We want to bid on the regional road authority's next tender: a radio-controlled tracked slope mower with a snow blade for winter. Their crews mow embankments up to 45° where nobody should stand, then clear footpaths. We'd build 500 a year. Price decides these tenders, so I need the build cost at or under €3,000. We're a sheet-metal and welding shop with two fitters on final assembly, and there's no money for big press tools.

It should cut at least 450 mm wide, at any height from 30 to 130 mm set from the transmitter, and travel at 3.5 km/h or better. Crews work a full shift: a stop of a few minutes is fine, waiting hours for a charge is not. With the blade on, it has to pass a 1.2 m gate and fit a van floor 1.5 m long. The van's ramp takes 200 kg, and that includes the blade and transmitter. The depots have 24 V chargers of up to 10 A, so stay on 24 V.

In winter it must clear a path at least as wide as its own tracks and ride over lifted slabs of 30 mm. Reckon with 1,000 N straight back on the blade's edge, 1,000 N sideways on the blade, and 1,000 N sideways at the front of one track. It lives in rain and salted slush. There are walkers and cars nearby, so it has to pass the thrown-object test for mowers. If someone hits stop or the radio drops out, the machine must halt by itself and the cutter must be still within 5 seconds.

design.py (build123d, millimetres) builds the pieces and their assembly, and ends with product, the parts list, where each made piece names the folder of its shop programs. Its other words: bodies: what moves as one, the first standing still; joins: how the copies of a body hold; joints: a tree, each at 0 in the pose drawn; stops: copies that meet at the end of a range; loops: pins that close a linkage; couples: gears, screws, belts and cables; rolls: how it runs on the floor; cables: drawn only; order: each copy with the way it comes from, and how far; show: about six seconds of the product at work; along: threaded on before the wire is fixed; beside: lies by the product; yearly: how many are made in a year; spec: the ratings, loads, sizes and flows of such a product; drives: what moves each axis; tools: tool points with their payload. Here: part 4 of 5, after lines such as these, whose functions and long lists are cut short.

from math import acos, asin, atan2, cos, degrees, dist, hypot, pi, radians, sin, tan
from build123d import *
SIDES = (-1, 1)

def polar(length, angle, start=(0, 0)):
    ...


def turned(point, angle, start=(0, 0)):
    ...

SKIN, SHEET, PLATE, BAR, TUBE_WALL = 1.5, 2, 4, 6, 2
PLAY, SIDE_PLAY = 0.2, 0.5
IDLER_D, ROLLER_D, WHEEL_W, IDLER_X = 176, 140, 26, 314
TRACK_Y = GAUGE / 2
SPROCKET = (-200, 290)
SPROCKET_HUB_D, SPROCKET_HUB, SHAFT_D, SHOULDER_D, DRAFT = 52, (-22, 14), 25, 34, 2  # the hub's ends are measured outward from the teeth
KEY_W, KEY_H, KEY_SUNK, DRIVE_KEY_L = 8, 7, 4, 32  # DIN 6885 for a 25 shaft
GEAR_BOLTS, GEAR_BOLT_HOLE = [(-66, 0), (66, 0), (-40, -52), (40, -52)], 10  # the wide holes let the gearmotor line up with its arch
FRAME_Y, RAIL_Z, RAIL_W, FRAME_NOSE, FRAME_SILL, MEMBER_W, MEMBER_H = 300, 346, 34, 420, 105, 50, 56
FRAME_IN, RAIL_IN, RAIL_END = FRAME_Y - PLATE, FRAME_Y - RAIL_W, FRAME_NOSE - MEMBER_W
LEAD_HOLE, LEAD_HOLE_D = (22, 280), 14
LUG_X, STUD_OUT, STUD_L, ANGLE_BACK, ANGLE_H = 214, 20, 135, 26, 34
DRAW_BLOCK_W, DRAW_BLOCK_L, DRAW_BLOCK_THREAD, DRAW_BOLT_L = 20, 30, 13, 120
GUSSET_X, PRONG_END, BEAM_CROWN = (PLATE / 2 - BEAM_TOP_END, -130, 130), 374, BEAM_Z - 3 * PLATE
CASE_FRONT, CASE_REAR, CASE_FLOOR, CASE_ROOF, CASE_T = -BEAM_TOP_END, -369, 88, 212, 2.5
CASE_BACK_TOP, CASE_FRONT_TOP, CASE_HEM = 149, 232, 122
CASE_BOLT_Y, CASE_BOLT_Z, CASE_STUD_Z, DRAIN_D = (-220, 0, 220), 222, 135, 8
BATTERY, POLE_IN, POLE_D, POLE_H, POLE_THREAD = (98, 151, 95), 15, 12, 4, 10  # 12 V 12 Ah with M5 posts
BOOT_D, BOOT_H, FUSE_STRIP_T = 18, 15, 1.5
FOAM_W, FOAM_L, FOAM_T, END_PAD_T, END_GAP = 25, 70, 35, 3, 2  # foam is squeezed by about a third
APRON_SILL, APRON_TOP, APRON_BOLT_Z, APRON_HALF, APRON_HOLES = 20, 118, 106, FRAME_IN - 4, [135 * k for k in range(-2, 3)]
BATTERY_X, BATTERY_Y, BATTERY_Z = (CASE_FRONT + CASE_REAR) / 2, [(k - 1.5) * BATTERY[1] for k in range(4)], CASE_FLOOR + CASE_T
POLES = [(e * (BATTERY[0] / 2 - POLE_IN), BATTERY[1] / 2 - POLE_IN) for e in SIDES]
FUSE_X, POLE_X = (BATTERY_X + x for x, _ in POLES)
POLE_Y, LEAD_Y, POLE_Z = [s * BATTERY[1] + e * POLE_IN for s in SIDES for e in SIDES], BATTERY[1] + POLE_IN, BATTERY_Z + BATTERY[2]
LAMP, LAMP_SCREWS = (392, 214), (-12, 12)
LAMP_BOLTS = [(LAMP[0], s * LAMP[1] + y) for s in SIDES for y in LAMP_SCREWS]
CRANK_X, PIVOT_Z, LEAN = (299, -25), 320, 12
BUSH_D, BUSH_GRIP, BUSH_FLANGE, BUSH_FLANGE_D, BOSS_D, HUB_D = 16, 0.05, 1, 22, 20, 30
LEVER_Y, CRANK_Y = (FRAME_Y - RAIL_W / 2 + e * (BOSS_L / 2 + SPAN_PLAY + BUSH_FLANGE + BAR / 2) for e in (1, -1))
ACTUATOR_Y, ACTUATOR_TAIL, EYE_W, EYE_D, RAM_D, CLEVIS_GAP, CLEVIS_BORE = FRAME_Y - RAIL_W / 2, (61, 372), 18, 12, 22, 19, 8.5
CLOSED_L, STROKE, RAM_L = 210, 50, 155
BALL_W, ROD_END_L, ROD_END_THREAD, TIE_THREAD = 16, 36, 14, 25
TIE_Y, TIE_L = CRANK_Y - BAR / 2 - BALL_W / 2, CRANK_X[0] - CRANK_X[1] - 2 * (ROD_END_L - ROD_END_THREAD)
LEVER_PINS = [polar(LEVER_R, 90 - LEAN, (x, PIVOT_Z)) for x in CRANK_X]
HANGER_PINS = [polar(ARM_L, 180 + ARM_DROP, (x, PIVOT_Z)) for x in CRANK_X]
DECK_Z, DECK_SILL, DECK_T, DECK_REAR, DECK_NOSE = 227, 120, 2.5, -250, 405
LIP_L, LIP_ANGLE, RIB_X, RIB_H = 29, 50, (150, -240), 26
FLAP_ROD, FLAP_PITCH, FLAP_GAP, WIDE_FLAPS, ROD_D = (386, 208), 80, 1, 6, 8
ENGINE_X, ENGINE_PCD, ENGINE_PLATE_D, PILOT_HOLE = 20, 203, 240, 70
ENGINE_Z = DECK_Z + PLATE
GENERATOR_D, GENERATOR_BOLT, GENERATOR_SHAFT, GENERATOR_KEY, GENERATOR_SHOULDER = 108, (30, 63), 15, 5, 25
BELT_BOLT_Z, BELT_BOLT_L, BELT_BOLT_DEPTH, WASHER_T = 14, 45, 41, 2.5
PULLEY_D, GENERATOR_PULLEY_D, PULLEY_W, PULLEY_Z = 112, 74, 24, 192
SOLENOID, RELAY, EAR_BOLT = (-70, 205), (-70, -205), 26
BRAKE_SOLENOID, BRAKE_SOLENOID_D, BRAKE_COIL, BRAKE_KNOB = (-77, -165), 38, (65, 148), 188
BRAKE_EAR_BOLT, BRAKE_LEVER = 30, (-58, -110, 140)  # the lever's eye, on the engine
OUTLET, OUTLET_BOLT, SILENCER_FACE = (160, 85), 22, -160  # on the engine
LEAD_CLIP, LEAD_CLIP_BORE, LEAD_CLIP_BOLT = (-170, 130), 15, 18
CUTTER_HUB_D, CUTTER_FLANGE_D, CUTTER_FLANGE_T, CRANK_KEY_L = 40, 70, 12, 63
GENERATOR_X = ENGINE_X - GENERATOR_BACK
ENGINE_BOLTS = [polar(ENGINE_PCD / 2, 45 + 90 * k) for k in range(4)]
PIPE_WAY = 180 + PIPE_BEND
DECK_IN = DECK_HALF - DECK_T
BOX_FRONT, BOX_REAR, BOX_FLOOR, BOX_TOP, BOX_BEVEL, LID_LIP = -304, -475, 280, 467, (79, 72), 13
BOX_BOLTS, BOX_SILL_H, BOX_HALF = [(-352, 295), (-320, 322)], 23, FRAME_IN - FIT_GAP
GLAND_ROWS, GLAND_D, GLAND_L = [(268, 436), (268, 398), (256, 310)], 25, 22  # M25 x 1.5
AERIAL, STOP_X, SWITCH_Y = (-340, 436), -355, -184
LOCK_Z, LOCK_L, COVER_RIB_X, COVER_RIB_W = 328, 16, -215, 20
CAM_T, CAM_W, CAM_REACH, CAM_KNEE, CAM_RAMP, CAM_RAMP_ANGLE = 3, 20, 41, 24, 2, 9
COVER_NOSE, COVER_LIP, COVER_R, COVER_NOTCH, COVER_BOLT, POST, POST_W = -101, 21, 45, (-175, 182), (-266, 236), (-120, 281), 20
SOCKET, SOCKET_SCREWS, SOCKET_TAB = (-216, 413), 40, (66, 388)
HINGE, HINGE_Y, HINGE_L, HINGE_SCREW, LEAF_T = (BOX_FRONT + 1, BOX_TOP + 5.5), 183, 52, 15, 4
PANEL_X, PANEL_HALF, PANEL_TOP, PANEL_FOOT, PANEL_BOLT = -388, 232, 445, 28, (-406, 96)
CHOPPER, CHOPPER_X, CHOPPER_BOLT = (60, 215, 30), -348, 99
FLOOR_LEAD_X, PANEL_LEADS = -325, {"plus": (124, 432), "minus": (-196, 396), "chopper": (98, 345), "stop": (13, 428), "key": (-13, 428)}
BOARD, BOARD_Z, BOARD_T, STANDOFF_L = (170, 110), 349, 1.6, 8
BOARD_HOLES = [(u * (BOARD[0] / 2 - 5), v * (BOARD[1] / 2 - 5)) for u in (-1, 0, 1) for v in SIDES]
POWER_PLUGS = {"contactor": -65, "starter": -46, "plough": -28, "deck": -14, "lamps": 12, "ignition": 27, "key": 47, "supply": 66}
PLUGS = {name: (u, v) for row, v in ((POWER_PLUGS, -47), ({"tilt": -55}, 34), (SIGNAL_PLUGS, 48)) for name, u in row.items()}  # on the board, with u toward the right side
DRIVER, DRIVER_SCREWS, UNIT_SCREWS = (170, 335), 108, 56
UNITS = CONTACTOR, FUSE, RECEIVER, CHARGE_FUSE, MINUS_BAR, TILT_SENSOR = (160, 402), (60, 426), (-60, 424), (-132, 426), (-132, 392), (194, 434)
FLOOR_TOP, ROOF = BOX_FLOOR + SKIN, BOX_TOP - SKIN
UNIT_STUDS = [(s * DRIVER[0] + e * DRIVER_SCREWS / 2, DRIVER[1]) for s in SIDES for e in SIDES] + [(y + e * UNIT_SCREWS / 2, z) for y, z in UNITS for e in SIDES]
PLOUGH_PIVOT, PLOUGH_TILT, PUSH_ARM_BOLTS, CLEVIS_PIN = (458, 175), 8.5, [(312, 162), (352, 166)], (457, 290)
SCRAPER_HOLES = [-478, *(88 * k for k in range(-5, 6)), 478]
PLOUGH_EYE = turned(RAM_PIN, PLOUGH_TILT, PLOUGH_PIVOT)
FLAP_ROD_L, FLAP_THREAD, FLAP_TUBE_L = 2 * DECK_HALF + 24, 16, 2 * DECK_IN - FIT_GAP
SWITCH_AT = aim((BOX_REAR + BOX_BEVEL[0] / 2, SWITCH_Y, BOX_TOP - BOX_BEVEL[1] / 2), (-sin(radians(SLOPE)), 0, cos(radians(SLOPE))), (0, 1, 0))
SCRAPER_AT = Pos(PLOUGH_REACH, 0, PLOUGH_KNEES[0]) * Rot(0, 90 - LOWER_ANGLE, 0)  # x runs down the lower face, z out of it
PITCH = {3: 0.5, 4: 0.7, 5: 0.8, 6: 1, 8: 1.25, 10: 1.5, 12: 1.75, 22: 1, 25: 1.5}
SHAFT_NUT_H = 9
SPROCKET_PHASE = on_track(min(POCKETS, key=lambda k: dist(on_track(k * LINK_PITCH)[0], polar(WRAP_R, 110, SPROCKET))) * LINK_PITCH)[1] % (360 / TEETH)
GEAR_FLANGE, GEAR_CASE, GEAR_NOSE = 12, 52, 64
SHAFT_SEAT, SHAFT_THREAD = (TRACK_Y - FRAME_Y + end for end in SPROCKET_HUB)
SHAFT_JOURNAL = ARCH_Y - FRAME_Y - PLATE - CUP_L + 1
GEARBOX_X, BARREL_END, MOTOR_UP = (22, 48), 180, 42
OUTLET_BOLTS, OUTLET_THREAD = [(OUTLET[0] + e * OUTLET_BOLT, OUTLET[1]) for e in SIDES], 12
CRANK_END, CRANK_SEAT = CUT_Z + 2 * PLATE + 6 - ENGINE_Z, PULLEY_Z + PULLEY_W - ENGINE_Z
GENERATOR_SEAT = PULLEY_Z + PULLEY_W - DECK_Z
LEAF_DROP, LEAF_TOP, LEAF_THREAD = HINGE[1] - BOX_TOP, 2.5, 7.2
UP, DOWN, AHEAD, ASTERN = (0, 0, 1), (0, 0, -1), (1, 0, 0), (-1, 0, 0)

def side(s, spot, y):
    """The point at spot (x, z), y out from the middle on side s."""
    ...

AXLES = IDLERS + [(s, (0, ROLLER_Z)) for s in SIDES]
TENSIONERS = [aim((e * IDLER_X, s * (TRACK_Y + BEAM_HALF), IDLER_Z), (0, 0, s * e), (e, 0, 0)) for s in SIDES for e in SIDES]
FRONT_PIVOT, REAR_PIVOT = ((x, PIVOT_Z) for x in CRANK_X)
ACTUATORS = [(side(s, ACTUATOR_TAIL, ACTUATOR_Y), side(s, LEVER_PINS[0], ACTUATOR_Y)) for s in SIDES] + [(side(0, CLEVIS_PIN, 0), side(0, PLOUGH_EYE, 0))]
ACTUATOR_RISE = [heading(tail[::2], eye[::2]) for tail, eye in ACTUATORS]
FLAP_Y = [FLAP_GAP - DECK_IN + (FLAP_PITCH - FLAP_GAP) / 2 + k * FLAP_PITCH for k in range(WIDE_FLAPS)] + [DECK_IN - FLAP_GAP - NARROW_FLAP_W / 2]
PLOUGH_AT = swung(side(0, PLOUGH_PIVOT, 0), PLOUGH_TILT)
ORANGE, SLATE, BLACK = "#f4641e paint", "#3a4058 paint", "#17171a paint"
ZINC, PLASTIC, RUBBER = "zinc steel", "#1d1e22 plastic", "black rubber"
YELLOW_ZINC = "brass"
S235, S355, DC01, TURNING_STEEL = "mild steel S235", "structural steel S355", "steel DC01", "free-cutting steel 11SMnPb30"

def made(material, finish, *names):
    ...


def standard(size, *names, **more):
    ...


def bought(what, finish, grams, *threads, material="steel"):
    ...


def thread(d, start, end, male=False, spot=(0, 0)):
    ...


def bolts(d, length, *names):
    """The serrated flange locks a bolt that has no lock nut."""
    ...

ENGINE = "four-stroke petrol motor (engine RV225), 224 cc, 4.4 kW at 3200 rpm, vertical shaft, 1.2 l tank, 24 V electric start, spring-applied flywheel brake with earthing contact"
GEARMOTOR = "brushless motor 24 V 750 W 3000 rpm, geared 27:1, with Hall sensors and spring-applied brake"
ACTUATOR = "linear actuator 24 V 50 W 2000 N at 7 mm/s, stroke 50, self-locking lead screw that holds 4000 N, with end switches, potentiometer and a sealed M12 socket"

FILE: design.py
GENERATOR = "permanent-magnet generator 28 V 1500 W with regulator"
TRANSMITTER = "radio transmitter 2.4 GHz with two sticks, screen and cell"
ROD_END, WORK_LAMP = "rod end M8 female, ISO 12240-4, with two 2 mm spacers", "LED work lamp 24 V 12 W"
LID_HINGE = "torque hinge 52 long, 2.5 N m"  # two hold 1.5 times the lid's 3.3 N m, and 42 N at its pull lip lifts it
STOP_SWITCH, CAM_LOCK = "emergency stop switch 22 mm, normally closed, 24 V 10 A", "quarter-turn wing lock 22 mm with detent"
PANEL_THREAD = thread(22, 0, -10, True)

PIECES = {
    **made(S355, ORANGE, "Right side plate", "Left side plate", "Track beam", "Inner web", "Beam gusset", "Prong gusset", "Battery case", "Case end", "Heel bracket", "Plough arm"),  # cold-forming S355MC to EN 10149-2
    **made(S355, SLATE, "Lift tube", "Push arm", "Bumper"),
    **made(S235, ORANGE, "Rail web", "Pivot boss", "Front member", "Arch pad",
           "Tension lug", "Actuator lug", "Plough blade", "Plough tube", "Plough rib", "Plough brace", "Ram lug", "Plough skid"),
    **made(S235, "#6f7890 paint", "Arch plate", "Arch rim", "Arch foot", "Bearing cup"),
    **made(S235, SLATE, "Lift lever", "Front crank", "Rear crank", "Crank hub", "Cover post", "Bumper cap", "Bumper spacer", "Clevis plate", "Clamp strip"),
    **made(S235, "#2a2d3c paint", "Deck shell", "Deck skirt", "Engine plate", "Deck rib", "Deck hanger"),
    **made(S235, YELLOW_ZINC, "Tension angle", "Draw block"),
    **made(S235, ZINC, "Flap rod", "Flap tube", "Tie rod", "Scraper spacer", "Lock cam", "Nut strip", "Apron strip"),
    **made(DC01, ORANGE, "Box tray", "Box lid", "Motor cover", "Cover rib", "Cover bracket", "Lamp bridge"),
    **made(DC01, BLACK, "Flap", "Narrow flap", "Belt guard", "Battery cover"),
    **made("aluminium 5052-H32", "aluminium", "Electrics plate"),
    **made("stainless steel 304", "stainless steel", "Tail pipe", "Tail flange"),
    **made(TURNING_STEEL, ZINC, "Wheel hub", "Wheel sleeve", "Wheel spacer", "Clevis sleeve", "Lever sleeve"),
    **made("steel C45", ZINC, "Crank pin", "Link pin", "Plough pin", "Ram pin", "Cutter boss", "Blade pilot"),
    **made("aluminium 6061-T6", "aluminium", "Crank pulley", "Generator pulley"),
    **made("phosphor bronze", "bronze", "Pivot bush"),
    **made("PA6-GF30", PLASTIC, "Idler", "Roller"),
    **made("ductile iron", BLACK, "Sprocket"),
    **made("alloy steel 42CrMo4", BLACK, "Cutter blade"),
    **made("rubber NR", RUBBER, "Scraper", "Rear apron"),
    **made("FR4", "green plastic", "Control board"),
    **bolts(6, 10, "Guard bolt", "Cover bolt", "Case bolt"),
    **bolts(6, 12, "Floor bolt", "Tab bolt", "Lamp bolt"),
    **bolts(6, 16, "Solenoid bolt", "Deck bolt", "Post bolt"),
    **bolts(6, 20, "Scraper bolt"),
    **bolts(8, 16, "Reducer bolt", "Box bolt"),
    **bolts(8, 20, "Engine bolt", "Bridge bolt"),
    **bolts(8, 25, "Arch bolt", "Generator bolt"),
    **bolts(8, 35, "Crank bolt"),
    **bolts(8, 40, "Clevis bolt"),
    **bolts(8, BELT_BOLT_L, "Belt bolt"),
    **bolts(8, 80, "Lever bolt"),
    **bolts(10, 30, "Push arm bolt"),
    **bolts(10, 40, "Bumper bolt"),
    **bolts(10, 80, "Idler bolt"),
    **bolts(10, 90, "Axle bolt"),
    **standard(f"ISO4017 M10x{DRAW_BOLT_L}", "Draw bolt", finish=YELLOW_ZINC),
    **standard("ISO7089 M10", "Draw washer"),
    **standard("ISO7040 M6", "Solenoid nut", "Deck nut", "Floor nut", "Tab nut", "Case nut", "Apron nut"),
    **standard("ISO7040 M8", "Flap nut", "Clevis nut", "Lever nut", "Box nut", "Bridge nut"),
    **standard("ISO7040 M10", "Axle nut", "Bumper nut", "Push arm nut"),
    **standard("ISO7040 M12", "Generator nut"),
    **standard("ISO7089 M12", "Generator washer"),
    **standard("ISO4032 M10", "Tension nut", finish=YELLOW_ZINC),
    **standard("ISO4035 M8", "Jam nut"),
    **standard("ISO4035 M12", "Aerial nut"),
    **standard("ISO7045 M3x6", "Board screw"),  # these, the hinges' and the lock's, the cutter's bolts and the belt bolt go in with thread locker
    **standard("ISO4762 M10x35", "Cutter bolt"),
    **standard("ISO7045 M4x14", "Socket screw"),
    **standard("TAPPING 4.8x13", "Fan screw"),
    **standard("ISO7045 M5x8", "Hinge screw", "Terminal screw"),
    **standard("ISO7045 M5x10", "Lock screw"),
    **standard(f"ROD M10x{STUD_L}", "Tension stud", finish=YELLOW_ZINC),
    **standard("DIN6799 9", "Pin clip"),
    **standard("STUD M4x12", "Unit stud"),
    **standard("STUD M6x12", "Case stud"),
    **standard("STUD M6x30", "Apron stud"),
    **standard("ISO10511 M4", "Unit nut", "Socket nut"),
    **standard("CLINCH M5", "Hinge nut"),
    **standard("CLINCH M6", "Guard nut", "Clinch nut", "Case clinch nut"),
    **standard(f"STANDOFF M3x{STANDOFF_L}", "Standoff"),
    **{f"Wheel bearing {name}": bought("sealed ball bearing 6203-2RS", "steel", grams) for name, grams in (("outer", 45), ("inner", 20))},
    **{f"Arch bearing {name}": bought("sealed self-aligning ball bearing 2203-2RS", "steel", grams) for name, grams in (("outer", 60), ("inner", 30))},
    "Blade bolt": bought("shear bolt ISO 4017 M6x20, class 4.6", ZINC, 6, thread(6, 0, -20, True)),  # two let go at 270 N m, far under the crankshaft's yield
    "Tail bolt": bought("hexagon bolt ISO 4017 M6x12, stainless A2", "stainless steel", 5, thread(6, 0, -12, True), material="stainless steel 304"),
    "Pin washer": bought("small washer ISO 7092 M12", ZINC, 3),
    "Roller washer": bought("large washer ISO 7093 M10", ZINC, 12),
    "Sprocket key": bought(f"parallel key DIN 6885 A 8x7x{DRIVE_KEY_L}", "steel", 12),
    "Cutter key": bought(f"parallel key DIN 6885 A 8x7x{CRANK_KEY_L}", "steel", 27),
    "Generator key": bought("parallel key DIN 6885 A 5x5x18", "steel", 3),
    "Sprocket nut": bought("self-locking shaft lock nut KMK 5, M25x1.5", ZINC, 35, thread(SHAFT_D, 0, SHAFT_NUT_H)),
    "Panel nut": bought("panel nut M22x1", ZINC, 6, thread(22, 0, 4)),
    "Track": bought("rubber track belt 150 x 60 x 33 with steel cords", "#2b2b2e rubber", 9500, material="rubber"),
    "Reducer": bought(GEARMOTOR, "aluminium", 2400, *[thread(8, 0, GEAR_FLANGE, spot=spot) for spot in GEAR_BOLTS], material="aluminium"),
    "Drive motor": bought(GEARMOTOR, BLACK, 3300),
    "Motor brake": bought(GEARMOTOR, "aluminium", 600, material="aluminium"),
    "Drive shaft": bought(GEARMOTOR, "steel", 550, thread(SHAFT_D, SHAFT_THREAD, SHAFT_JOURNAL, True)),
    "Engine block": bought(ENGINE, "#2c2c30 paint", 8200, *[thread(8, 0, 16, spot=spot) for spot in ENGINE_BOLTS], material="aluminium"),
    "Engine cowl": bought(ENGINE, "#26272d plastic", 800, material="PP"),
    "Engine hood": bought(ENGINE, "#33353f plastic", 450, material="PP"),
    "Valve cover": bought(ENGINE, "chrome", 150),
    "Silencer": bought(ENGINE, BLACK, 900, *[{"male": False, "d": 6, "pitch": PITCH[6], "from": [x, SILENCER_FACE, z], "to": [x, SILENCER_FACE + OUTLET_THREAD, z]} for x, z in OUTLET_BOLTS]),
    "Engine brake": bought(ENGINE, ZINC, 30),
    "Air filter": bought(ENGINE, PLASTIC, 350, material="PP"),
    "Fuel tank": bought(ENGINE, PLASTIC, 350, material="HDPE"),
    "Fuel cap": bought(ENGINE, PLASTIC, 40, material="HDPE"),
    "Oil cap": bought(ENGINE, "#f5c20a plastic", 30, material="PA6"),
    "Starter handle": bought(ENGINE, PLASTIC, 30, material="PP"),
    "Choke pull": bought(ENGINE, BLACK, 150),
    "Crankshaft": bought(ENGINE, "steel", 4000, thread(10, CRANK_END, CRANK_END + 30)),
    "Generator": bought(GENERATOR, "#2c2c30 paint", 2900, {"male": False, "d": 8, "pitch": PITCH[8], "from": [-GENERATOR_D / 2 - 0.5, 0, BELT_BOLT_Z],
                                                           "to": [BELT_BOLT_DEPTH - GENERATOR_D / 2 - 0.5, 0, BELT_BOLT_Z]}, material="aluminium"),
    "Generator rotor": bought(GENERATOR, "steel", 1500, thread(12, GENERATOR_SEAT - PULLEY_W + 1, GENERATOR_SEAT - PULLEY_W - 19, True)),
    "Belt": bought("cogged V-belt AX 24", RUBBER, 70, material="rubber"),
    "Starter solenoid": bought("starter solenoid 150 A with 24 V coil", YELLOW_ZINC, 180),
    "Brake solenoid": bought("run solenoid 24 V with pull coil (20 A) and hold coil (0.4 A), 25 stroke, 100 N, with Bowden cable", BLACK, 700),
    "Ignition relay": bought("sealed changeover relay 24 V 20 A with flange and latching plug", PLASTIC, 45, material="PBT-GF30"),
    "Lead clip": bought("rubber-lined cable clip DIN 3016, 15", ZINC, 10),
    "Actuator case": bought(ACTUATOR, "#a09b8c paint", 750, material="aluminium"),
    "Actuator barrel": bought(ACTUATOR, "aluminium", 200, material="aluminium"),
    "Actuator ram": bought(ACTUATOR, "chrome", 150),
    "Rod end": bought(ROD_END, ZINC, 35, {"male": False, "d": 8, "pitch": PITCH[8], "from": [ROD_END_L, 0, 0], "to": [ROD_END_L - ROD_END_THREAD - 4, 0, 0]}),
    "Rod end ball": bought(ROD_END, "steel", 10),
    "Gland": bought("cable gland M25x1.5 with multi-hole insert", PLASTIC, 14, thread(GLAND_D, 0, -9, True), material="PA6"),
    "Gland nut": bought("gland lock nut M25x1.5", PLASTIC, 3, thread(GLAND_D, 0, 6), material="PA6"),
    "Rail grommet": bought("cable grommet 9 x 14 x 4", RUBBER, 2, material="rubber"),
    "Lead grommet": bought("cable grommet 9 x 14 for sheet of 1.5 to 2", RUBBER, 2, material="rubber"),
    "Terminal boot": bought("push-on terminal boot", RUBBER, 3, material="rubber"),
    "Lid seal": bought("self-adhesive soft closed-cell foam strip 6 x 3", RUBBER, 4, material="foam"),
    "Battery pad": bought(f"self-adhesive foam block {FOAM_W} x {FOAM_T}", RUBBER, 8, material="foam"),
    "Wall pad": bought(f"self-adhesive foam strip {FOAM_W} x {END_PAD_T}", RUBBER, 1, material="foam"),
    "Fan": bought("fan 92 x 25, 24 V 3 W, IP55", PLASTIC, 90, material="PBT-GF30"),
    "Aerial": bought("stub aerial 2.4 GHz, M12", PLASTIC, 25, thread(12, 0, -10, True), material="ABS"),
    "Battery": bought("sealed lead-acid battery 12 V 12 Ah", "#3c3f44 plastic", 3600, *[thread(5, BATTERY[2] + POLE_H, BATTERY[2] + POLE_H - POLE_THREAD, spot=spot) for spot in POLES], material="ABS"),
    "Link fuse": bought("covered MIDI strip fuse 58 V 80 A, holes 30 apart", "#b02018 plastic", 15, material="PBT-GF30"),
    "Brake chopper": bought("brake chopper 29.5 V 40 A with resistor 0.9 ohm 300 W and thermostat", "aluminium", 750, material="aluminium"),
    "Tilt sensor": bought("two-axis tilt sensor 5 V, 90 degrees each way, with analogue outputs", PLASTIC, 30, material="ABS"),
    "Motor driver": bought("brushless motor driver 24 V 40 A, 80 A peak, with brake output", "aluminium", 420, material="aluminium"),
    "Contactor": bought("contactor 24 V 150 A", PLASTIC, 280, material="PBT-GF30"),
    "Main fuse": bought("covered holder with a main fuse of 100 A and, behind it, a starter fuse of 60 A", "#b02018 plastic", 120, material="PBT-GF30"),
    "Charge fuse": bought("covered fuse block with a feed stud and two fuses of 15 A", "#b02018 plastic", 45, material="PBT-GF30"),
    "Minus bar": bought("covered bus bar 150 A with six studs", PLASTIC, 90, material="PBT-GF30"),
    "Receiver": bought("radio receiver 2.4 GHz 5 V with serial output", PLASTIC, 30, material="ABS"),
    "Charging socket": bought("charging socket 24 V 10 A with cap", PLASTIC, 30, material="PA6"),
    "Fixed leaf": bought(LID_HINGE, BLACK, 55, material="zinc"),
    "Lid leaf": bought(LID_HINGE, BLACK, 70, *[thread(5, -LEAF_DROP, LEAF_THREAD - LEAF_DROP, spot=(-HINGE_SCREW, e * HINGE_SCREW)) for e in SIDES], material="zinc"),
    "Stop switch": bought(STOP_SWITCH, "#f2d21b plastic", 40, PANEL_THREAD, material="PA6"),
    "Stop button": bought(STOP_SWITCH, "#d8232a plastic", 10, material="PA6"),
    "Key switch": bought("rotary master switch 22 mm, 24 V 20 A", PLASTIC, 45, PANEL_THREAD, material="PA6"),
    "Lock body": bought(CAM_LOCK, "chrome", 35, thread(22, 0, PLAY - LOCK_L, True), material="zinc"),
    "Lock plug": bought(CAM_LOCK, BLACK, 25, thread(5, PLAY - LOCK_L - CAM_T, 8 - LOCK_L), material="zinc"),
    "Lamp": bought(WORK_LAMP, BLACK, 150, *[thread(6, 0, 12, spot=(0, y)) for y in LAMP_SCREWS], material="aluminium"),
    "Lamp lens": bought(WORK_LAMP, "chrome", 15, material="PC"),  # a clear lens over bright reflectors
    "Transmitter case": bought(TRANSMITTER, "#12c4d6 plastic", 520, material="ABS"),
    **{f"Transmitter {name}": bought(TRANSMITTER, finish, grams, material="ABS") for name, finish, grams in (
        ("handle", "#34353b plastic", 45), ("stick", PLASTIC, 35), ("bezel", PLASTIC, 4), ("screen", "#a9b2b0 plastic", 15), ("switch plate", PLASTIC, 1),
        ("toggle", "chrome", 5), ("knob", PLASTIC, 6), ("button", PLASTIC, 1), ("power button", "#e02030 plastic", 1))},
}


def n(name, *numbers):
    return [f"{name}-{k}" for k in numbers or (1,)]


def every(name, count, first=1):
    return n(name, *range(first, first + count))


def one_each(*names):
    return [f"{name}-1" for name in names]


HANDS = [(1, -1, "right"), (2, 1, "left")]
WHEELS = list(zip(range(1, 7), every("Idler", 4) + every("Roller", 2), AXLES,
                  ("right rear idler", "right front idler", "left rear idler", "left front idler", "right roller", "left roller")))
RAMS = [(1, "right deck"), (2, "left deck"), (3, "plough")]
FLAPS = every("Flap", WIDE_FLAPS) + n("Narrow flap")
ENGINE_PARTS = one_each("Engine block", "Engine cowl", "Engine hood", "Valve cover", "Silencer", "Engine brake", "Air filter", "Fuel tank", "Fuel cap", "Oil cap", "Starter handle", "Choke pull")
RADIO_PARTS = [copy for name, count in (("case", 1), ("handle", 2), ("stick", 2), ("bezel", 1), ("screen", 1), ("switch plate", 2), ("toggle", 6), ("knob", 1), ("button", 5), ("power button", 1))
               for copy in every(f"Transmitter {name}", count)]

BODIES = {
    "frame": [],
    **{f"{hand} sprocket": [f"{name}-{k}" for name in ("Drive shaft", "Sprocket key", "Sprocket", "Sprocket nut", "Arch bearing inner")] for k, _, hand in HANDS},
    **{body: [copy, *n("Wheel hub", k), *n("Wheel bearing outer", 2 * k - 1, 2 * k)] for k, copy, _, body in WHEELS},
    "front crank": [*n("Lift tube"), *every("Lift lever", 2), *every("Front crank", 2), *every("Pivot bush", 6), *every("Lever sleeve", 2), *every("Lever bolt", 2),
                    *every("Lever nut", 2), *every("Rod end ball", 2)],
    **{f"{hand} rear crank": [*n("Rear crank", k), *n("Crank hub", k), *n("Pivot bush", k + 6, k + 8, k + 10), *n("Crank bolt", k), *n("Lever nut", k + 2), *n("Rod end ball", k + 2)]
       for k, _, hand in HANDS},
    **{f"{hand} tie rod": [*n("Tie rod", k), *n("Rod end", k, k + 2), *n("Jam nut", k, k + 2)] for k, _, hand in HANDS},
    **{f"{name} actuator": [*n("Actuator case", k), *n("Actuator barrel", k)] for k, name in RAMS},
    **{f"{name} ram": n("Actuator ram", k) + (["Ram pin-1", "Pin clip-11"] if name == "plough" else []) for k, name in RAMS},
    "deck": [*one_each("Deck shell", "Deck skirt", "Engine plate", "Flap rod", "Flap tube", "Generator", "Belt", "Belt bolt", "Belt guard", "Starter solenoid", "Brake solenoid", "Ignition relay"),
             *ENGINE_PARTS, *one_each("Tail pipe", "Tail flange"), *every("Tail bolt", 2), *every("Deck rib", 2), *every("Nut strip", 2), *every("Lead clip", 2), *every("Deck bolt", 4), *every("Deck nut", 4),
             *every("Deck hanger", 4), *every("Flap nut", 2), *every("Engine bolt", 4), *every("Generator bolt", 4), *every("Guard bolt", 4), *every("Guard nut", 4),
             *every("Solenoid bolt", 4), *every("Solenoid nut", 4), *every("Link pin", 4), *every("Pin washer", 4, 3), *every("Pin clip", 4, 5)],
    "cutter": [*one_each("Crankshaft", "Cutter key", "Crank pulley", "Cutter boss", "Blade pilot", "Cutter bolt"), *every("Cutter blade", 2), *every("Blade bolt", 2)],
    "generator rotor": one_each("Generator rotor", "Generator key", "Generator pulley", "Generator washer", "Generator nut"),
    **{f"flap {k}": [copy] for k, copy in enumerate(FLAPS, 1)},
    "plough": [*one_each("Plough blade", "Plough tube", "Scraper", "Clamp strip"), *every("Plough rib", 4), *every("Plough arm", 2), *every("Ram lug", 2), *n("Pivot bush", 13, 14),
               *every("Scraper bolt", len(SCRAPER_HOLES)), *every("Scraper spacer", len(SCRAPER_HOLES)), *every("Plough skid", 2), *every("Plough brace", 2)],
    "lid": [*one_each("Box lid", "Lid seal", "Stop switch", "Stop button", "Key switch", "Lock body"), *every("Panel nut", 3), *every("Lid leaf", 2), *every("Hinge screw", 4)],
    "lock": one_each("Lock plug", "Lock cam", "Lock screw"),
}


def gussets(k):
    return every("Beam gusset", len(GUSSET_X), (k - 1) * len(GUSSET_X) + 1)


def joined(how, base, copies):
    return [[copy, base, how] for copy in copies]


CASE_FASTENERS = every("Case stud", len(CASE_BOLT_Y)) + every("Apron stud", len(APRON_HOLES)) + every("Case clinch nut", len(CASE_BOLT_Y))

# Welds are made before coating: spot welds on the cover's rib and brackets, TIG on the tail pipe, MIG elsewhere. Pivot bosses are welded from inside the rails,
# and the bumper's spacers are dressed flush. Self-clinching nuts, studs and standoffs stand as press fits
JOINS = [
    *[join for k, _, hand in HANDS for join in (
        *joined("weld", f"{hand.title()} side plate-1", [*n("Rail web", k), *n("Pivot boss", k, k + 2), *n("Front member"), *n("Battery case"), *n("Track beam", k),
                                                          *gussets(k), *n("Prong gusset", k), *n("Actuator lug", 2 * k - 1, 2 * k)]),
        *joined("weld", f"Rail web-{k}", n("Pivot boss", k, k + 2)),
        *joined("weld", f"Track beam-{k}", [*n("Inner web", k), *n("Arch pad", k), *n("Tension lug", 2 * k - 1, 2 * k), *gussets(k)]),
        *joined("weld", f"Inner web-{k}", gussets(k) + n("Prong gusset", k) + n("Tension lug", k + 4)),
        *joined("weld", "Battery case-1", n("Case end", k) + gussets(k)[:1]),
        *joined("weld", f"Heel bracket-{k}", [*n("Case end", k), *n("Inner web", k), *n("Track beam", k)]),
        *joined("weld", f"Arch plate-{k}", [*n("Arch rim", k), *n("Arch foot", k), *n("Bearing cup", k)]),
        *joined("weld", f"Arch foot-{k}", n("Arch rim", k)),
        *joined("press", f"Drive shaft-{k}", n("Arch bearing inner", k)),
        *joined("weld", "Lift tube-1", [*n("Lift lever", k), *n("Front crank", k)]),
        *joined("weld", f"Rear crank-{k}", n("Crank hub", k)),
        *joined("press", f"Lift lever-{k}", n("Pivot bush", k)),
        *joined("press", f"Front crank-{k}", n("Pivot bush", k + 2, k + 4)),
        *joined("press", f"Rear crank-{k}", n("Pivot bush", k + 6, k + 8)),
        *joined("press", f"Crank hub-{k}", n("Pivot bush", k + 10)),
        *joined("press", f"Plough arm-{k}", n("Pivot bush", k + 12)))],
    *joined("press", "Battery case-1", CASE_FASTENERS),
    *[[copy, f"Wheel hub-{k}", "overmould"] for k, copy, _, _ in WHEELS],
    *[join for k, *_ in WHEELS for join in joined("press", f"Wheel hub-{k}", n("Wheel bearing outer", 2 * k - 1, 2 * k))],
    *[[f"Tension stud-{j}", f"Tension angle-{j}", "weld"] for j, _ in enumerate(TENSIONERS, 1)],
    *[[clip, pin, "snap"] for clip, pin in zip(every("Pin clip", 11), every("Crank pin", 4) + every("Link pin", 4) + every("Plough pin", 2) + n("Ram pin"))],
    *joined("weld", "Deck shell-1", [*one_each("Deck skirt", "Engine plate"), *every("Deck rib", 2), *every("Deck hanger", 4)]),
    *joined("weld", "Bumper-1", every("Bumper cap", 2) + every("Bumper spacer", 4) + every("Clevis plate", 2)),
    *[join for base in one_each("Plough blade", "Plough tube") for join in joined("weld", base, every("Plough rib", 4) + every("Plough arm", 2) + every("Ram lug", 2) + every("Plough skid", 2))],
    *joined("weld", "Plough tube-1", n("Plough blade") + every("Plough brace", 2)),
    *[[f"Plough brace-{k}", f"Plough arm-{k}", "weld"] for k in (1, 2)],
    *joined("weld", "Tail flange-1", n("Tail pipe")),
    *joined("press", "Deck shell-1", every("Guard nut", 4)),
    *joined("weld", "Box tray-1", every("Cover bracket", 2)),
    *[[f"Clinch nut-{k}", f"Cover bracket-{k}", "press"] for k in (1, 2)],
    *joined("press", "Box tray-1", every("Hinge nut", 4)),
    *[[f"Wall pad-{k}", f"Case end-{k}", "glue"] for k in (1, 2)],
    *joined("glue", "Box lid-1", n("Lid seal")),
    *joined("glue", "Battery cover-1", every("Battery pad", 4)),
    *[[f"Terminal boot-{k}", f"Battery-{k}", "press"] for k in range(1, 5)],
    *joined("weld", "Motor cover-1", n("Cover rib")),
    *joined("press", "Electrics plate-1", every("Standoff", len(BOARD_HOLES)) + every("Unit stud", len(UNIT_STUDS))),
]

ACROSS, RAISE = (0, 1, 0), (0, -1, 0)


def swing(pivot, tail, eye, way):
    """How far a lever turns between its actuator's end switches; way is 1 if the ram raises the load as it goes out."""
    base, lever = dist(pivot, tail), dist(pivot, eye)
    drawn, *ends = (degrees(acos((base**2 + lever**2 - length**2) / (2 * base * lever))) for length in (dist(tail, eye), CLOSED_L, CLOSED_L + STROKE))
    return sorted(int(10 * way * (end - drawn)) / 10 for end in ends)


DECK_RANGE = swing(FRONT_PIVOT, ACTUATOR_TAIL, LEVER_PINS[0], 1)  # cutting heights of 20 to 153
PLOUGH_RANGE = swing(PLOUGH_PIVOT, CLEVIS_PIN, PLOUGH_EYE, -1)  # the edge goes from the ground to 153 above it
PLOUGH_DOWN, LID_OPEN = -15.5, 134.5


def hinge(name, on, at, axis=ACROSS, moves=None, **more):
    return {"name": name, "type": "hinge", "on": on, "moves": moves or name, "at": at, "axis": axis, **more}

def ram_slide(k, name):
    (tail, eye), rise = ACTUATORS[k - 1], radians(ACTUATOR_RISE[k - 1])
    closed = CLOSED_L - dist(tail, eye)
    return {"name": f"{name} ram", "type": "slide", "on": f"{name} actuator", "moves": f"{name} ram", "at": eye, "axis": (cos(rise), 0, sin(rise)), "range": [closed, closed + STROKE]}


# Two settings are drawn clamped and have no joint: the idlers' axles slide in their slots by a stud outside and a draw bolt inside, and the generator in its own by the belt bolt
JOINTS = [
    *[hinge(f"{hand} sprocket", "frame", side(s, SPROCKET, TRACK_Y)) for _, s, hand in HANDS],
    *[hinge(body, "frame", side(s, spot, TRACK_Y)) for _, _, (s, spot), body in WHEELS],
    hinge("deck lift", "frame", side(0, FRONT_PIVOT, 0), moves="front crank", range=DECK_RANGE),
    hinge("deck", "front crank", side(0, HANGER_PINS[0], 0)),
    *[hinge(f"{hand} rear crank", "frame", side(s, REAR_PIVOT, CRANK_Y)) for _, s, hand in HANDS],
    *[hinge(f"{hand} tie rod", "front crank", side(s, LEVER_PINS[0], TIE_Y)) for _, s, hand in HANDS],
    hinge("plough lift", "frame", side(0, PLOUGH_PIVOT, 0), RAISE, "plough", range=PLOUGH_RANGE),
    *[hinge(f"{name} actuator", "frame", ACTUATORS[k - 1][0]) for k, name in RAMS],
    *[ram_slide(k, name) for k, name in RAMS],
    hinge("cutter", "deck", (ENGINE_X, 0, ENGINE_Z), DOWN),
    hinge("generator rotor", "deck", (GENERATOR_X, 0, DECK_Z), DOWN),
    *[hinge(f"flap {k}", "deck", side(1, FLAP_ROD, y), slack=True) for k, y in enumerate(FLAP_Y, 1)],
    hinge("lid", "frame", side(0, HINGE, 0), range=[0, LID_OPEN], after={"lock": 90}, holds_by=one_each("Fixed leaf", "Lid leaf")),
    hinge("lock", "lid", (BOX_REAR, 0, LOCK_Z), ASTERN, range=[0, 90], holds_by=one_each("Lock body", "Lock plug")),
]

# The plough hangs on its ram's pin by the upper end of the slots; its float beyond that has no joint
LOOPS = [
    *[{"between": [f"{hand} rear crank", "deck"], "at": side(s, HANGER_PINS[1], CRANK_Y), "axis": ACROSS} for _, s, hand in HANDS],
    *[{"between": [f"{hand} tie rod", f"{hand} rear crank"], "at": side(s, LEVER_PINS[1], TIE_Y), "axis": ACROSS} for _, s, hand in HANDS],
    *[{"between": [f"{name} ram", "plough" if k == 3 else "front crank"], "at": ACTUATORS[k - 1][1], "axis": ACROSS} for k, name in RAMS],
]

COUPLES = [
    *[{"follows": body, "drive": f"{hand} sprocket", "between": [copy, f"Sprocket-{k}"], "belt": f"Track-{k}"} for k, s, hand in HANDS for _, copy, (on, _), body in WHEELS if on == s],
    {"follows": "generator rotor", "drive": "cutter", "between": one_each("Generator pulley", "Crank pulley"), "belt": "Belt-1"},
]

# Sprockets: 750 W at 3000 rpm through 27:1 at 90%, and twice that at the drivers' peak; 4 km/h, which the drivers ramp up to in three seconds.
#   Without the plough it tips backward at 46 degrees with the cut at 153, and at 51 with the cut at 50; a degree sooner without its arms and ram too.
#   From 35 degrees on the controller lowers the cut to 50 and backs downhill at no more than 0.2 m/s, from which the brakes can't pitch it over; beyond 60 it stops the engine.
# Lifts: 2000 N a ram, on levers of 58 (two rams) and 84 at the least; their self-locking screws stand as brakes
# The blade ploughs with the ram fully out and at rest, and the tracks keep their load. 1000 N at the edge and its weight make 210 N m, or 2500 N
#   on the ram, and the tracks' rated push 2950 N, of the 4000 N that it holds. The rubber scraper gives way to what stands up to 38 high.
# Cutter: the flywheel brake's 5 N m and the engine's friction stop the blades' 2.8 kJ in 2.2 s.
DRIVEN = [
    *[{"joint": f"{hand} sprocket", "by": [f"Reducer-{k}", f"Drive shaft-{k}"], "rated": 58, "peak": 116, "speed": 667, "brake": True} for k, _, hand in HANDS],
    {"joint": "deck lift", "by": one_each("Actuator barrel", "Actuator ram"), "rated": 230, "peak": 230, "speed": 6.5, "brake": True},
    {"joint": "plough lift", "by": ["Actuator barrel-3", "Actuator ram-3"], "rated": 160, "peak": 160, "speed": 4, "brake": True},
    {"joint": "cutter", "by": one_each("Engine block", "Crankshaft"), "rated": 13, "peak": 14, "speed": 19200, "brake": True},
]

# Supply rails
#   24 V, 100 A: two pairs of batteries in parallel (24 Ah), each pair joined by its 80 A link fuse, and the main fuse. Behind it, always live: the contactor's
#     input, the generator (28 V, 54 A) and, by a lead as heavy as these, the fuse block. Every return goes to the minus bar.
#   24 V, behind the contactor: the two drivers, and on the left one's terminals the brake chopper, which from 29.5 V on takes up to 960 W of downhill braking.
#     A descent of 30 m at 45 degrees warms it by 35 K; if its thermostat opens, the voltage rises and the controller slows the machine.
#   24 V, 60 A: from the main holder's second fuse to the solenoid, for the engine's starter (40 A) and the brake solenoid's pull coil.
#   24 V, 15 A: from the fuse block to the socket, so that the charger (10 A) works with the master switch off.
#   24 V, 15 A: from the fuse block to the control board and the master switch, for actuators, lamps and the starter solenoid's coil.
#   24 V, 4 A: from that rail through the board's fuse to the fans, the 5 V converter and the stop switch.
#   Stop rail, 2.3 A: behind the stop switch. It feeds all relay coils, through K1 the contactor, both track brakes, the drivers' enable and the brake solenoid's
#     hold coil, and through K8 the ignition relay. Without it the drivers are cut off and blocked, all three brakes set, and the magneto is earthed twice over:
#     by the ignition relay, and by the flywheel brake's own contact, which a broken lead or Bowden cable closes too.
#   5 V, 0.5 A: the board's converter, for the microcontroller, the receiver, the tilt sensor and the left deck actuator's potentiometer.
# Loads and inputs
#   Drive motors (35 A, 70 A peak) and their Hall sensors: one driver each, by the conduits through the top glands; speed and direction from the board.
#   Track brakes (0.6 A): plus from K1 by the driver's control lead and the conduit; the driver switches the minus, and so sets the brake at rest.
#   Deck actuators (2 x 2 A): relays K5 and K6. Plough actuator (2 A): K3 and K4. Each has a resettable fuse of 2.6 A. Lamps (2 x 0.5 A): K7.
#     All by the middle glands and inside the rails, the deck actuators' under the rear pivot bosses and the others over the bosses; the potentiometer's three cores lie in the left actuator's lead.
#   Starter solenoid's coil: K2, in one lead with the hold coil. Ignition relay: K8, in one lead with the core that brings the magneto's pulses back.
#     These leads, and those of starter and generator: by the low glands, in two slack loops to clips on the deck.
#   Fans, one blowing in and one out. Receiver: serial input, with its aerial in the right wall. Tilt sensor: two analogue inputs.
# The power leads are single cores; each of the others holds all the cores of its unit. The ring terminals are not drawn

CONDUIT, RED, SHEATH = "#141416 plastic", "#c02018 plastic", "black rubber"


def cable(d, finish, *stops):
    """A cable through points; a body's name among them holds for those that follow, and the first body is the frame."""
    body, way = "frame", []
    for stop in stops:
        if isinstance(stop, str):
            body = stop
        else:
            way.append((body, Vector(stop[:3]), stop[3:]))
    through = []
    for k, (body, point, given) in enumerate(way):
        before, after = (way[max(k - 1, 0)][1], way[min(k + 1, len(way) - 1)][1])
        legs = [leg.normalized() for leg in (point - before, after - point) if leg.length]
        through.append([body, tuple(point), tuple((Vector(given) if given else sum(legs, Vector())).normalized())])
    return {"d": d, "finish": finish, "through": through}


def off_panel(height, y, z, *way):
    """A point that stands height off the electrics plate."""
    return PANEL_X - height, y, z, *way


def plug(name):
    """From a plug on the board, straight out of it."""
    u, v = PLUGS[name]
    return off_panel(STANDOFF_L - SHEET + BOARD_T + (12 if name in POWER_PLUGS else 7), -u, BOARD_Z + v, *ASTERN)


def through_gland(s, row, offset=(0, 0)):
    hole_y, hole_z = GLAND_ROWS[row]
    return [(BOX_FRONT + x, s * (hole_y + offset[0]), hole_z + offset[1], *AHEAD) for x in (-10, GLAND_L)]


def round_plate(name, s, lane, rise=0):
    """From a plug, behind the driver and round the plate's end."""
    (_, y, *_), run = plug(name), 306 + 8 * lane
    return [plug(name), off_panel(60, y + s * 45, run, 0, s, 0), off_panel(60, s * 215, run, 0, s, 0), off_panel(24, s * 252, run + 4, 1, 0, rise)]


def to_gland(name, s, lane, offset):
    """From a plug to its place in a middle gland."""
    _, hole_z = GLAND_ROWS[1]
    return [*round_plate(name, s, lane, 0.3), (-362, s * 255, hole_z - 30, 1, 0, 1.2), (-336, s * 260, hole_z + offset[1] - 4), *through_gland(s, 1, offset)]


# Each loop has 390 of lead between its gland and its clip, which lie 165 apart at the highest cut and 295 at the lowest
CLIP_Z, LOOP_X = DECK_Z + 2 + LEAD_CLIP_BORE / 2, BOX_FRONT + 42
SLACK_LOOP = [  # body, point, direction, and the side on which the thin lead lies
    *[("frame", point[:3], AHEAD, (0, 1, 0)) for point in through_gland(1, 2)],
    ("frame", (LOOP_X + 4, 228, 318), (0, -1, 0.6), AHEAD), ("frame", (LOOP_X, 206, 368), (0, -0.2, 1), AHEAD), ("frame", (LOOP_X - 2, 166, 412), (0, -1, 0), AHEAD),
    ("deck", (LOOP_X, LEAD_CLIP[1], 360), DOWN, AHEAD), ("deck", (RIB_X[1], LEAD_CLIP[1], 280), (1, 0, -1.3), (1.3, 0, 1)),
    *[("deck", (LEAD_CLIP[0] + e * 8, LEAD_CLIP[1], CLIP_Z), AHEAD, UP) for e in SIDES]]
GENERATOR_LANE, STARTER_LANE, THIN_LANE = (-1.5, 3.6), (-1.5, -3.6), (3.2, 0)


def to_deck(s, lane):
    """Through a low gland, over the slack loop and through the clip on the deck, in one lane of the bundle."""
    stops = []
    for body, point, way, beside in SLACK_LOOP:
        x, y, z = Plane(point, beside, way).from_local_coords(lane)
        stops += [body, (x, s * y, z, way[0], s * way[1], way[2])]
    return stops


def into_rail(s, shift):
    """Over the motor, past the post, and into the rail above the rear crank."""
    return [(-240, s * (268 + shift), 406), (-188, s * (262 + shift), 410), (-130, s * (252 + shift), 385), (-116 + shift, s * 253, 352), (-108 + 1.5 * shift, s * RAIL_IN, 334),
            (-78, s * (280 + shift), 326)]


def along_rail(s, y):
    return [(x, s * y, PIVOT_Z + BOSS_D / 2 + 3.5, *AHEAD) for x in CRANK_X[::-1]]


def socket(k):
    """Into the socket of an actuator."""
    (tail, _), rise = ACTUATORS[k - 1], ACTUATOR_RISE[k - 1]
    x, z = turned((GEARBOX_X[0] - 12, MOTOR_UP + 6), rise, tail[::2])
    return x, tail[1], z, cos(radians(rise)), 0, sin(radians(rise))


def to_lift(k, s, hand):
    """From the board, under the rear crank's boss and up through the rail, to a deck actuator."""
    return [*to_gland("deck", s, 0, (-4, 0)), *into_rail(s, -5), (-30, s * 278, 303, *AHEAD), (8, s * LEAD_HOLE[1], 312), (LEAD_HOLE[0], s * LEAD_HOLE[1], RAIL_Z, *UP),
            f"{hand} deck actuator", (28, s * 281, 392), socket(k)]


def through_plate(name, way=ASTERN):
    return off_panel(-SHEET / 2, *PANEL_LEADS[name], *way)


def from_battery(s):
    """Up from an outer front post, through the battery cover and the box's floor."""
    return [(x, s * LEAD_Y, z, *UP) for x, z in ((POLE_X, POLE_Z + BOOT_H), (POLE_X, CASE_ROOF + 2), (FLOOR_LEAD_X, BOX_FLOOR - 2), (FLOOR_LEAD_X, FLOOR_TOP + 4))]


def cross_lead(s, rise):
    """From the inner front post of one pair of batteries, behind that of the other pair, to its outer one."""
    inner, lane, z = LEAD_Y - 2 * POLE_IN, POLE_X - BOOT_D + 3, POLE_Z + POLE_H
    return [(POLE_X, -s * (inner - BOOT_D / 2), z, 0, s, 0), (POLE_X - 7, 0, z + rise), (lane, s * (inner - 5), z, 0, s, 0), (POLE_X - 6, s * (LEAD_Y - 7), z, 0.7, s, 0)]


STUD_Z = DECK_Z + 66
CABLES = [
    # Plus
    cable(7, RED, *cross_lead(1, 0)),
    cable(7, RED, *from_battery(1), (-336, 148, 385), (-364, 126, 429, -1, -0.15, 0.3), through_plate("plus"), off_panel(20, 103, 432, 0, -1, 0), off_panel(15, 81, 434, 0.2, -1, 0)),
    cable(7, RED, off_panel(20, 50, 416, -1, 0.5, -0.1), off_panel(42, 95, 406), off_panel(48, 147, 402, 0, 1, 0)),
    cable(6, RED, off_panel(48, 173, 402, 0, 1, 0), off_panel(35, 200, 395), off_panel(23, 205, 373, *DOWN)),
    cable(6, RED, off_panel(50, 170, 402, -1, -0.4, -0.4), off_panel(66, 125, 384), off_panel(66, -70, 384), off_panel(62, -150, 372), off_panel(40, -190, 360, 1, -0.5, -0.3)),
    cable(7, RED, off_panel(20, 44, 420, -1, -0.8, 0), off_panel(34, 0, 424), off_panel(33, -80, 424), off_panel(20, -118, 426, 1, -0.9, 0)),
    cable(4, RED, off_panel(20, -132, 418, -1, 0.2, -0.4), off_panel(44, -112, 388), off_panel(52, -88, 345), off_panel(44, -70, 316), (*plug("supply")[:3], *AHEAD)),
    cable(7, RED, off_panel(50, 150, 402, -1, 0.3, -0.6), off_panel(66, 195, 366), off_panel(46, 238, 332), (-378, 247, 318, 1, 0.1, -0.1), *to_deck(1, GENERATOR_LANE),
          (-126, 118, 262, 0.2, -0.2, 1), (-136, 92, 304), (GENERATOR_X, GENERATOR_D / 2, 311, -0.4, -1, 0)),
    # Starter
    cable(7, RED, off_panel(20, 50, 434, -1, 0.8, -0.3), off_panel(37, 110, 426), off_panel(38, 190, 425), off_panel(36, 238, 372), (-392, 244, 312, 1, 0.1, -0.5), *to_deck(1, STARTER_LANE),
          (-124, 162, 252), (-104, 204, 286), (SOLENOID[0], SOLENOID[1] + 12, STUD_Z, 1, 0, -0.1)),
    cable(7, RED, "deck", (SOLENOID[0], SOLENOID[1] - 12, STUD_Z, 1, -0.2, 0.3), (-35, 180, 302), (-28, 153, 305, 0, -1, 0)),
    cable(4, SHEATH, *round_plate("starter", 1, -1), *to_deck(1, THIN_LANE), (-128, 146, 262), (-108, 186, 268), (SOLENOID[0] - 17, SOLENOID[1] - 4, DECK_Z + 44, 1, 0.3, 0)),
    cable(6, SHEATH, "deck", (SOLENOID[0] - 8, SOLENOID[1] - 21, DECK_Z + 44, 0, -1, 0), (-86, 110, 290), (-88, 0, 312, 0, -1, 0.1), (-86, -90, 322),
          (BRAKE_SOLENOID[0], BRAKE_SOLENOID[1] + BRAKE_SOLENOID_D / 2, 324, 0, -1, 0)),
    cable(5, CONDUIT, "deck", (*BRAKE_SOLENOID, DECK_Z + BRAKE_COIL[0], *DOWN), (-58, -138, DECK_Z + 32, 1, 1.4, 0),
          *[(ENGINE_X + BRAKE_LEVER[0], BRAKE_LEVER[1], z, *UP) for z in (DECK_Z + BRAKE_COIL[0], ENGINE_Z + BRAKE_LEVER[2] - 4)]),
    # Minus
    cable(7, SHEATH, *cross_lead(-1, 9)),
    cable(7, SHEATH, *from_battery(-1), (-334, -178, 355), (-364, -194, 393, -1, -0.15, 0.3), through_plate("minus"), off_panel(20, -175, 395, 0, 1, 0), off_panel(15, -153, 392, 0.2, 1, 0)),
    cable(6, SHEATH, off_panel(20, -124, 392, -1, -0.3, -0.2), off_panel(50, -138, 378), off_panel(40, -150, 350, 0.8, 0, -1)),
    cable(6, SHEATH, off_panel(20, -116, 390, -1, 0.6, -0.3), off_panel(58, -60, 358), off_panel(60, 90, 352), off_panel(40, 140, 350, 1, 0.6, 0)),
    cable(4, SHEATH, off_panel(12, -120, 381, 0, 0.4, -1), off_panel(26, -100, 350), off_panel(38, -84, 320), (*plug("supply")[:3], *AHEAD)),
    cable(7, SHEATH, off_panel(20, -146, 394, -1, -0.6, 0), off_panel(48, -200, 384), off_panel(36, -242, 348), (-378, -247, 318, 1, -0.1, -0.2), *to_deck(-1, GENERATOR_LANE),
          (-126, -118, 262, 0.2, 0.2, 1), (-136, -92, 304), (GENERATOR_X, -GENERATOR_D / 2, 311, -0.4, 1, 0)),
    cable(7, SHEATH, off_panel(20, -138, 387, -1, -0.4, -0.3), off_panel(58, -190, 360), off_panel(46, -236, 326), (-392, -244, 308, 1, -0.1, -0.1), *to_deck(-1, STARTER_LANE),
          (-112, -126, 246), (-80, -82, 276), (-58, -49, 285, 1, 0.7, 0)),
    # Charging, controls and loads
    cable(5, SHEATH, off_panel(14, -153, 428, 0, -1, 0), off_panel(12, -226, 426), (-378, -250, 412), (-345, -260, 400), *through_gland(-1, 1, (3, -4)),
          (-245, -250, 404), (-190, -222, 415), (COVER_NOSE - 24, *SOCKET, *AHEAD)),
    cable(3, SHEATH, off_panel(12, -148, 403, 0, -0.5, 1), off_panel(12, -172, 422), off_panel(12, -226, 426, 0, -1, 0)),
    cable(4, SHEATH, plug("contactor"), off_panel(43, 80, 326), off_panel(49, 104, 370), off_panel(30, 140, 400, 0.3, 1, 0.3)),
    cable(4, SHEATH, plug("receiver"), off_panel(30, -22, 404), off_panel(25, -40, 420), off_panel(15, -52, 424, 1, -0.5, 0)),
    cable(3, SHEATH, off_panel(15, -72, 430, -1, -1, 0.6), off_panel(23, -130, 442), off_panel(14, -225, 443), (-372, -262, 440), (AERIAL[0], 10 - BOX_HALF, AERIAL[1], 0, -1, 0)),
    cable(4, SHEATH, plug("stop"), off_panel(27, 14, 413, *UP), through_plate("stop", AHEAD), (-371, 18, 406, *DOWN),
          "lid", (-354, 22, 356, 1, -0.3, 0), (-342, 6, 385, -0.15, -0.3, 1), (STOP_X, 0, BOX_TOP - 42, *UP)),
    cable(5, SHEATH, plug("key"), off_panel(47, -46, 334), off_panel(43, -26, 400), through_plate("key", AHEAD), (-368, -20, 406, *DOWN),
          "lid", (-345, -24, 356, *AHEAD), (-322, -24, 420, *UP), (-350, -20, 459, -1, -0.1, 0.1), (-392, -70, 460), (-417, -135, 438), (-424, -176, 418, 0, -1, -0.3)),
    cable(4, SHEATH, plug("tilt"), off_panel(28, 76, 390, 0, 1, 0.35), off_panel(28, 128, 418), off_panel(20, 152, 434), off_panel(10, TILT_SENSOR[0] - 21, TILT_SENSOR[1], 0.4, 1, 0)),
    cable(3, SHEATH, plug("height"), off_panel(36, 26, 380), off_panel(52, 30, 335), off_panel(60, 75, 306, 0, 1, 0), *to_lift(*HANDS[1])[2:]),  # inside the actuator's conduit
    cable(8, SHEATH, (CHOPPER_X, 72, FLOOR_TOP + CHOPPER[2], *UP), through_plate("chopper"), off_panel(23, DRIVER[0] - 46, PANEL_LEADS["chopper"][1], 0, 1, 0)),
    *[lead for k, s, hand in HANDS for lead in (
        cable(4, SHEATH, plug(f"{hand} driver"), off_panel(35, s * 60, 393), off_panel(48, s * 100, 376), off_panel(40, s * 130, 360, 1, s * 0.6, -0.3)),
        cable(3, SHEATH, plug(f"{hand} fan"), off_panel(45, s * 80, 388), off_panel(61, s * 130, 376), off_panel(55, s * 230, 380), (-430, s * (BOX_HALF - SKIN - 25), 388, 0, s, 0)),
        cable(14, CONDUIT, off_panel(25, s * 216, 358, 0.2, s, 0.3), (-386, s * 250, 385), (-350, s * 260, 426), *through_gland(s, 0), (-246, s * 276, 424), (-215, s * 284, 392, 1, 0, -1)),
        cable(8, CONDUIT, *to_lift(k, s, hand)),
        cable(5, CONDUIT, *to_gland("lamps", s, 1, (3, 4)), *into_rail(s, 2), *along_rail(s, 287), (338, s * 280, 320), (352, s * 250, 316), (354, s * 222, 338), (354, s * 210, 366),
              (LAMP[0] - 18, s * (LAMP[1] - 10), 383, *AHEAD)))],
    cable(5, CONDUIT, *to_gland("plough", 1, 2, (3, -4)), *into_rail(1, 8), *along_rail(1, 292.5), (350, 282, 312), (385, 240, 298), (396, 110, 290), (425, 62, 282), (452, 48, 296),
          "plough actuator", (456, 30, 328), (470, 7, 336), socket(3)),
    cable(4, SHEATH, *round_plate("ignition", -1, -1), *to_deck(-1, THIN_LANE), (-132, -146, 252), (-114, -186, 252), (RELAY[0] - 15, RELAY[1], DECK_Z + 24, *AHEAD)),
    cable(4, SHEATH, "deck", (RELAY[0], RELAY[1], DECK_Z + 34, *UP), (-48, -188, 302), (-24, -126, 328), (-20, -83, 332, 0.2, 1, 0)),
]


def put(copies, way=UP, travel=60, **more):
    return {"put": copies, "from": way, "travel": travel, **more}


def group(name, first, *steps):
    return {"group": name, "steps": [{"put": first}, *steps]}


def fit(name, way, travel, first, *steps):
    """Builds a group aside and puts it in."""
    return [group(name, first, *steps), put([f"@{name}"], way, travel)]


def across(s):
    return 0, s, 0


def both(names, way=1, travel=60):
    """Puts a right and a left copy of each name, or of each (name, copies a side, first number), from outside, or from inside for way -1."""
    rows = [(name, 1, 1) if isinstance(name, str) else name for name in names]
    return [put(every(name, count, first + (k - 1) * count), across(s * way), travel) for name, count, first in rows for k, s, _ in HANDS]


def side_steps(k, s, hand):
    return fit(f"{hand} side", across(s), 100, n(f"{hand.title()} side plate"), put(n("Rail web", k), DOWN), put(n("Pivot boss", k, k + 2), across(s)),
               put(n("Actuator lug", 2 * k - 1, 2 * k)),
               *fit(f"{hand} beam", across(s), 100, n("Track beam", k), put(n("Inner web", k), DOWN, 90), put(n("Arch pad", k)), put(n("Tension lug", 2 * k - 1, 2 * k), across(s)),
                    put(n("Tension lug", k + 4), across(-s))),
               put(gussets(k), DOWN), put(n("Prong gusset", k), AHEAD, 100))


def wheel_steps(k, copy, axle, body):
    s, (x, _) = axle
    steps = fit(body, DOWN, 140, n("Wheel hub", k), put([copy], across(s), 40), put(n("Wheel spacer", k), across(s), 40), *[step for j, e in ((2 * k - 1, -s), (2 * k, s)) for step in (
        put([f"Wheel bearing outer-{j}", f"Wheel bearing inner-{j}"], across(e), 30), put(n("Wheel sleeve", j), across(e), 40))])
    if not x:
        return steps + [put(n("Roller washer", k - 4), across(s), 20), put(n("Axle bolt", k - 4), across(s), 100), put(n("Axle nut", k - 4), across(-s), 25)]
    end, middle = (x / IDLER_X, 0, 0), (-x / IDLER_X, 0, 0)
    return steps + [*fit(f"tensioner {k}", end, 100, n("Tension angle", k), put(n("Tension stud", k), end, 150), put(n("Tension nut", 2 * k), middle, 90)),
                    put(n("Tension nut", 2 * k - 1), middle, 70), put(n("Draw block", k), DOWN), put(n("Idler bolt", k), across(s), 100),
                    put(n("Draw washer", k), end, 20), put(n("Draw bolt", k), end, DRAW_BOLT_L + 10)]


def drive_steps(k, s, hand):
    out, radial = across(s), (cos(radians(SPROCKET_PHASE)), 0, sin(radians(SPROCKET_PHASE)))
    return [put([f"{name}-{k}" for name in ("Reducer", "Drive motor", "Motor brake", "Drive shaft")], out, 260), put(every("Reducer bolt", 4, 4 * k - 3), across(-s), 110),
            put(n("Sprocket key", k), radial, 20), put(n("Sprocket", k), out, 90), put(n("Sprocket nut", k), out, 50),
            put([f"Arch bearing outer-{k}", f"Arch bearing inner-{k}"], out, 30),  # warmed, so that no force goes through the gearbox
            *fit(f"{hand} arch", out, 60, n("Arch plate", k), put(n("Bearing cup", k), across(-s)), put(n("Arch rim", k), across(-s)), put(n("Arch foot", k), DOWN)),
            put(every("Arch bolt", 3, 3 * k - 2), UP, 30)]  # the reducer's bolts are tightened after these


def actuator_parts(k):
    return [f"Actuator {name}-{k}" for name in ("case", "barrel", "ram")]


def lift_steps(k, s, hand):
    out, inside, from_bay = across(s), across(-s), [(0, -25 * s, 0), (-40, 0, 0), (0, 0, 200)]
    return [group(f"{hand} actuator", actuator_parts(k), put(n("Clevis sleeve", k), out), put(n("Lever sleeve", k), out)),
            {"put": [f"@{hand} actuator"], "turn": {"at": ACTUATORS[k - 1][1], "axis": ACROSS, "angle": 15}, "path": [(-60, 0, 0), (0, 0, 120)]},
            put(n("Clevis bolt", k), inside, 45), put(n("Clevis nut", k), out, 20),
            group(f"{hand} tie rod", n("Tie rod", k), *[step for j, end in ((k, AHEAD), (k + 2, ASTERN)) for step in (
                put(n("Jam nut", j), end, 30), put([f"Rod end-{j}", f"Rod end ball-{j}"], end, 30))]),
            {"put": [f"@{hand} tie rod"], "path": from_bay}, put(n("Lever bolt", k), out, 90), put(n("Crank bolt", k), out, 40), {"put": n("Lever nut", k, k + 2), "path": from_bay}]


SWITCH_WAY, SCRAPER_WAY = tuple(SWITCH_AT.z_axis.direction), (PLOUGH_AT * SCRAPER_AT).z_axis.direction
BLADE_BACK = tuple(-PLOUGH_AT.x_axis.direction)
ORDER = [
    {"put": n("Front member")},
    *side_steps(*HANDS[0]),
    *side_steps(*HANDS[1]),
    *fit("battery case", ASTERN, 150, n("Battery case"), put(CASE_FASTENERS, AHEAD, 35), *both(["Case end"], travel=20)),
    put(every("Heel bracket", 2), ASTERN, 120),
    *[step for wheel_row in WHEELS for step in wheel_steps(*wheel_row)],
    *[step for hand in HANDS for step in drive_steps(*hand)],
    {"put": every("Track", 2), "in_place": "wound"},  # levered on with the idlers slid in
    *[put([f"Lamp-{k}", f"Lamp lens-{k}"]) for k in (1, 2)], put(every("Lamp bolt", len(LAMP_BOLTS)), DOWN, 20),
    put(n("Lamp bridge"), UP, 100), put(every("Bridge bolt", 2), UP, 30), put(every("Bridge nut", 2), DOWN, 20),
    *fit("bumper", AHEAD, 150, n("Bumper"), put(every("Bumper cap", 2) + every("Bumper spacer", 4), ASTERN, 30), put(every("Clevis plate", 2), AHEAD)),
    put(every("Bumper bolt", 4), AHEAD), put(every("Bumper nut", 4), ASTERN, 20),
    *both(["Push arm", ("Push arm bolt", 2, 1)], -1), *both([("Push arm nut", 2, 1)], travel=25),
    put(every("Rail grommet", 2), UP, 20), put(every("Cover post", 2), UP, 150), put(every("Post bolt", 2), DOWN, 25),
    *fit("front crank", UP, 250, n("Lift tube"), *both(["Front crank"], travel=80), *both(["Lift lever"]), *both([("Pivot bush", 1, 1)], -1, 15),
         *both([("Pivot bush", 1, 3), ("Pivot bush", 1, 5)], travel=15)),
    *[step for k, s, hand in HANDS for step in fit(f"{hand} rear crank", across(-s), 60, n("Rear crank", k), put(n("Crank hub", k), across(-s)),
                                                   put(n("Pivot bush", k + 6, k + 8), across(s)), put(n("Pivot bush", k + 10), across(-s)))],
    *both([("Crank pin", 1, 1)], travel=70), *both([("Crank pin", 1, 3)], -1, 70), *both(["Pin washer"], travel=10), put(every("Pin clip", 4), ASTERN, 25),
    *fit("deck", DOWN, 450, n("Deck shell"), put(n("Deck skirt"), DOWN, 120), put(n("Engine plate")), put(every("Deck rib", 2)), put(every("Deck hanger", 4), UP, 80),
         put(every("Guard nut", 4), UP, 15), *fit("flaps", DOWN, 120, n("Flap tube"), *[put([flap_copy], across(1), 2 * DECK_IN) for flap_copy in FLAPS]),
         put(n("Flap rod"), across(1), FLAP_ROD_L), *both(["Flap nut"], travel=20),
         put(one_each("Generator", "Generator rotor")), put(every("Nut strip", 2), DOWN, 20), put(every("Generator bolt", 4), UP, 110), put(n("Belt bolt"), ASTERN),
         put([*ENGINE_PARTS, "Crankshaft-1"], UP, 230), put(every("Engine bolt", 4), DOWN, 30),
         *fit("tail pipe", (0, *polar(-1, PIPE_WAY)), 60, n("Tail pipe"), put(n("Tail flange"), across(1), 20)), put(every("Tail bolt", 2), across(-1), 20),
         put(one_each("Generator key", "Cutter key"), AHEAD, 20), put(one_each("Generator pulley", "Crank pulley"), DOWN, 110), put(n("Generator washer"), DOWN, 30), put(n("Generator nut"), DOWN, 30),
         {"put": n("Belt"), "in_place": "wound"},  # rolled on with the generator slid forward
         put(n("Belt guard"), DOWN, 110), put(one_each("Starter solenoid", "Brake solenoid", "Ignition relay") + every("Lead clip", 2)),
         put(every("Guard bolt", 4) + every("Solenoid bolt", 4) + every("Deck bolt", 4), DOWN, 25), put(every("Solenoid nut", 4) + every("Deck nut", 4), UP, 15),
         put(n("Cutter boss"), DOWN, 80), put(n("Cutter blade", 2), DOWN, 30), put(n("Cutter blade", 1), DOWN, 30), put(n("Blade pilot"), DOWN, 30),
         put([*every("Blade bolt", 2), "Cutter bolt-1"], DOWN, 50)),
    *both([("Link pin", 1, 1)], -1, 30), *[{"put": n("Link pin", k + 2), "path": [(0, -70 * s, 0), (0, 0, 350)]} for k, s, _ in HANDS],
    *both([("Pin washer", 1, 3), ("Pin washer", 1, 5)], travel=10), put(every("Pin clip", 4, 5), ASTERN, 25),
    *[step for hand in HANDS for step in lift_steps(*hand)],
    *both(["Wall pad"], -1, 20), *[{"put": n("Battery", k), "path": [(0, 0, CASE_BACK_TOP - BATTERY_Z + 2), (-130, 0, 0)]} for k in (1, 4, 2, 3)],
    put(every("Link fuse", 2), UP, 20), put(every("Terminal screw", 8), UP, 20), put(every("Terminal boot", 4), UP, 20),
    *fit("battery cover", ASTERN, 130, n("Battery cover"), put(every("Battery pad", 4), DOWN, 20), put(n("Lead grommet", 1, 2), UP, 20)),
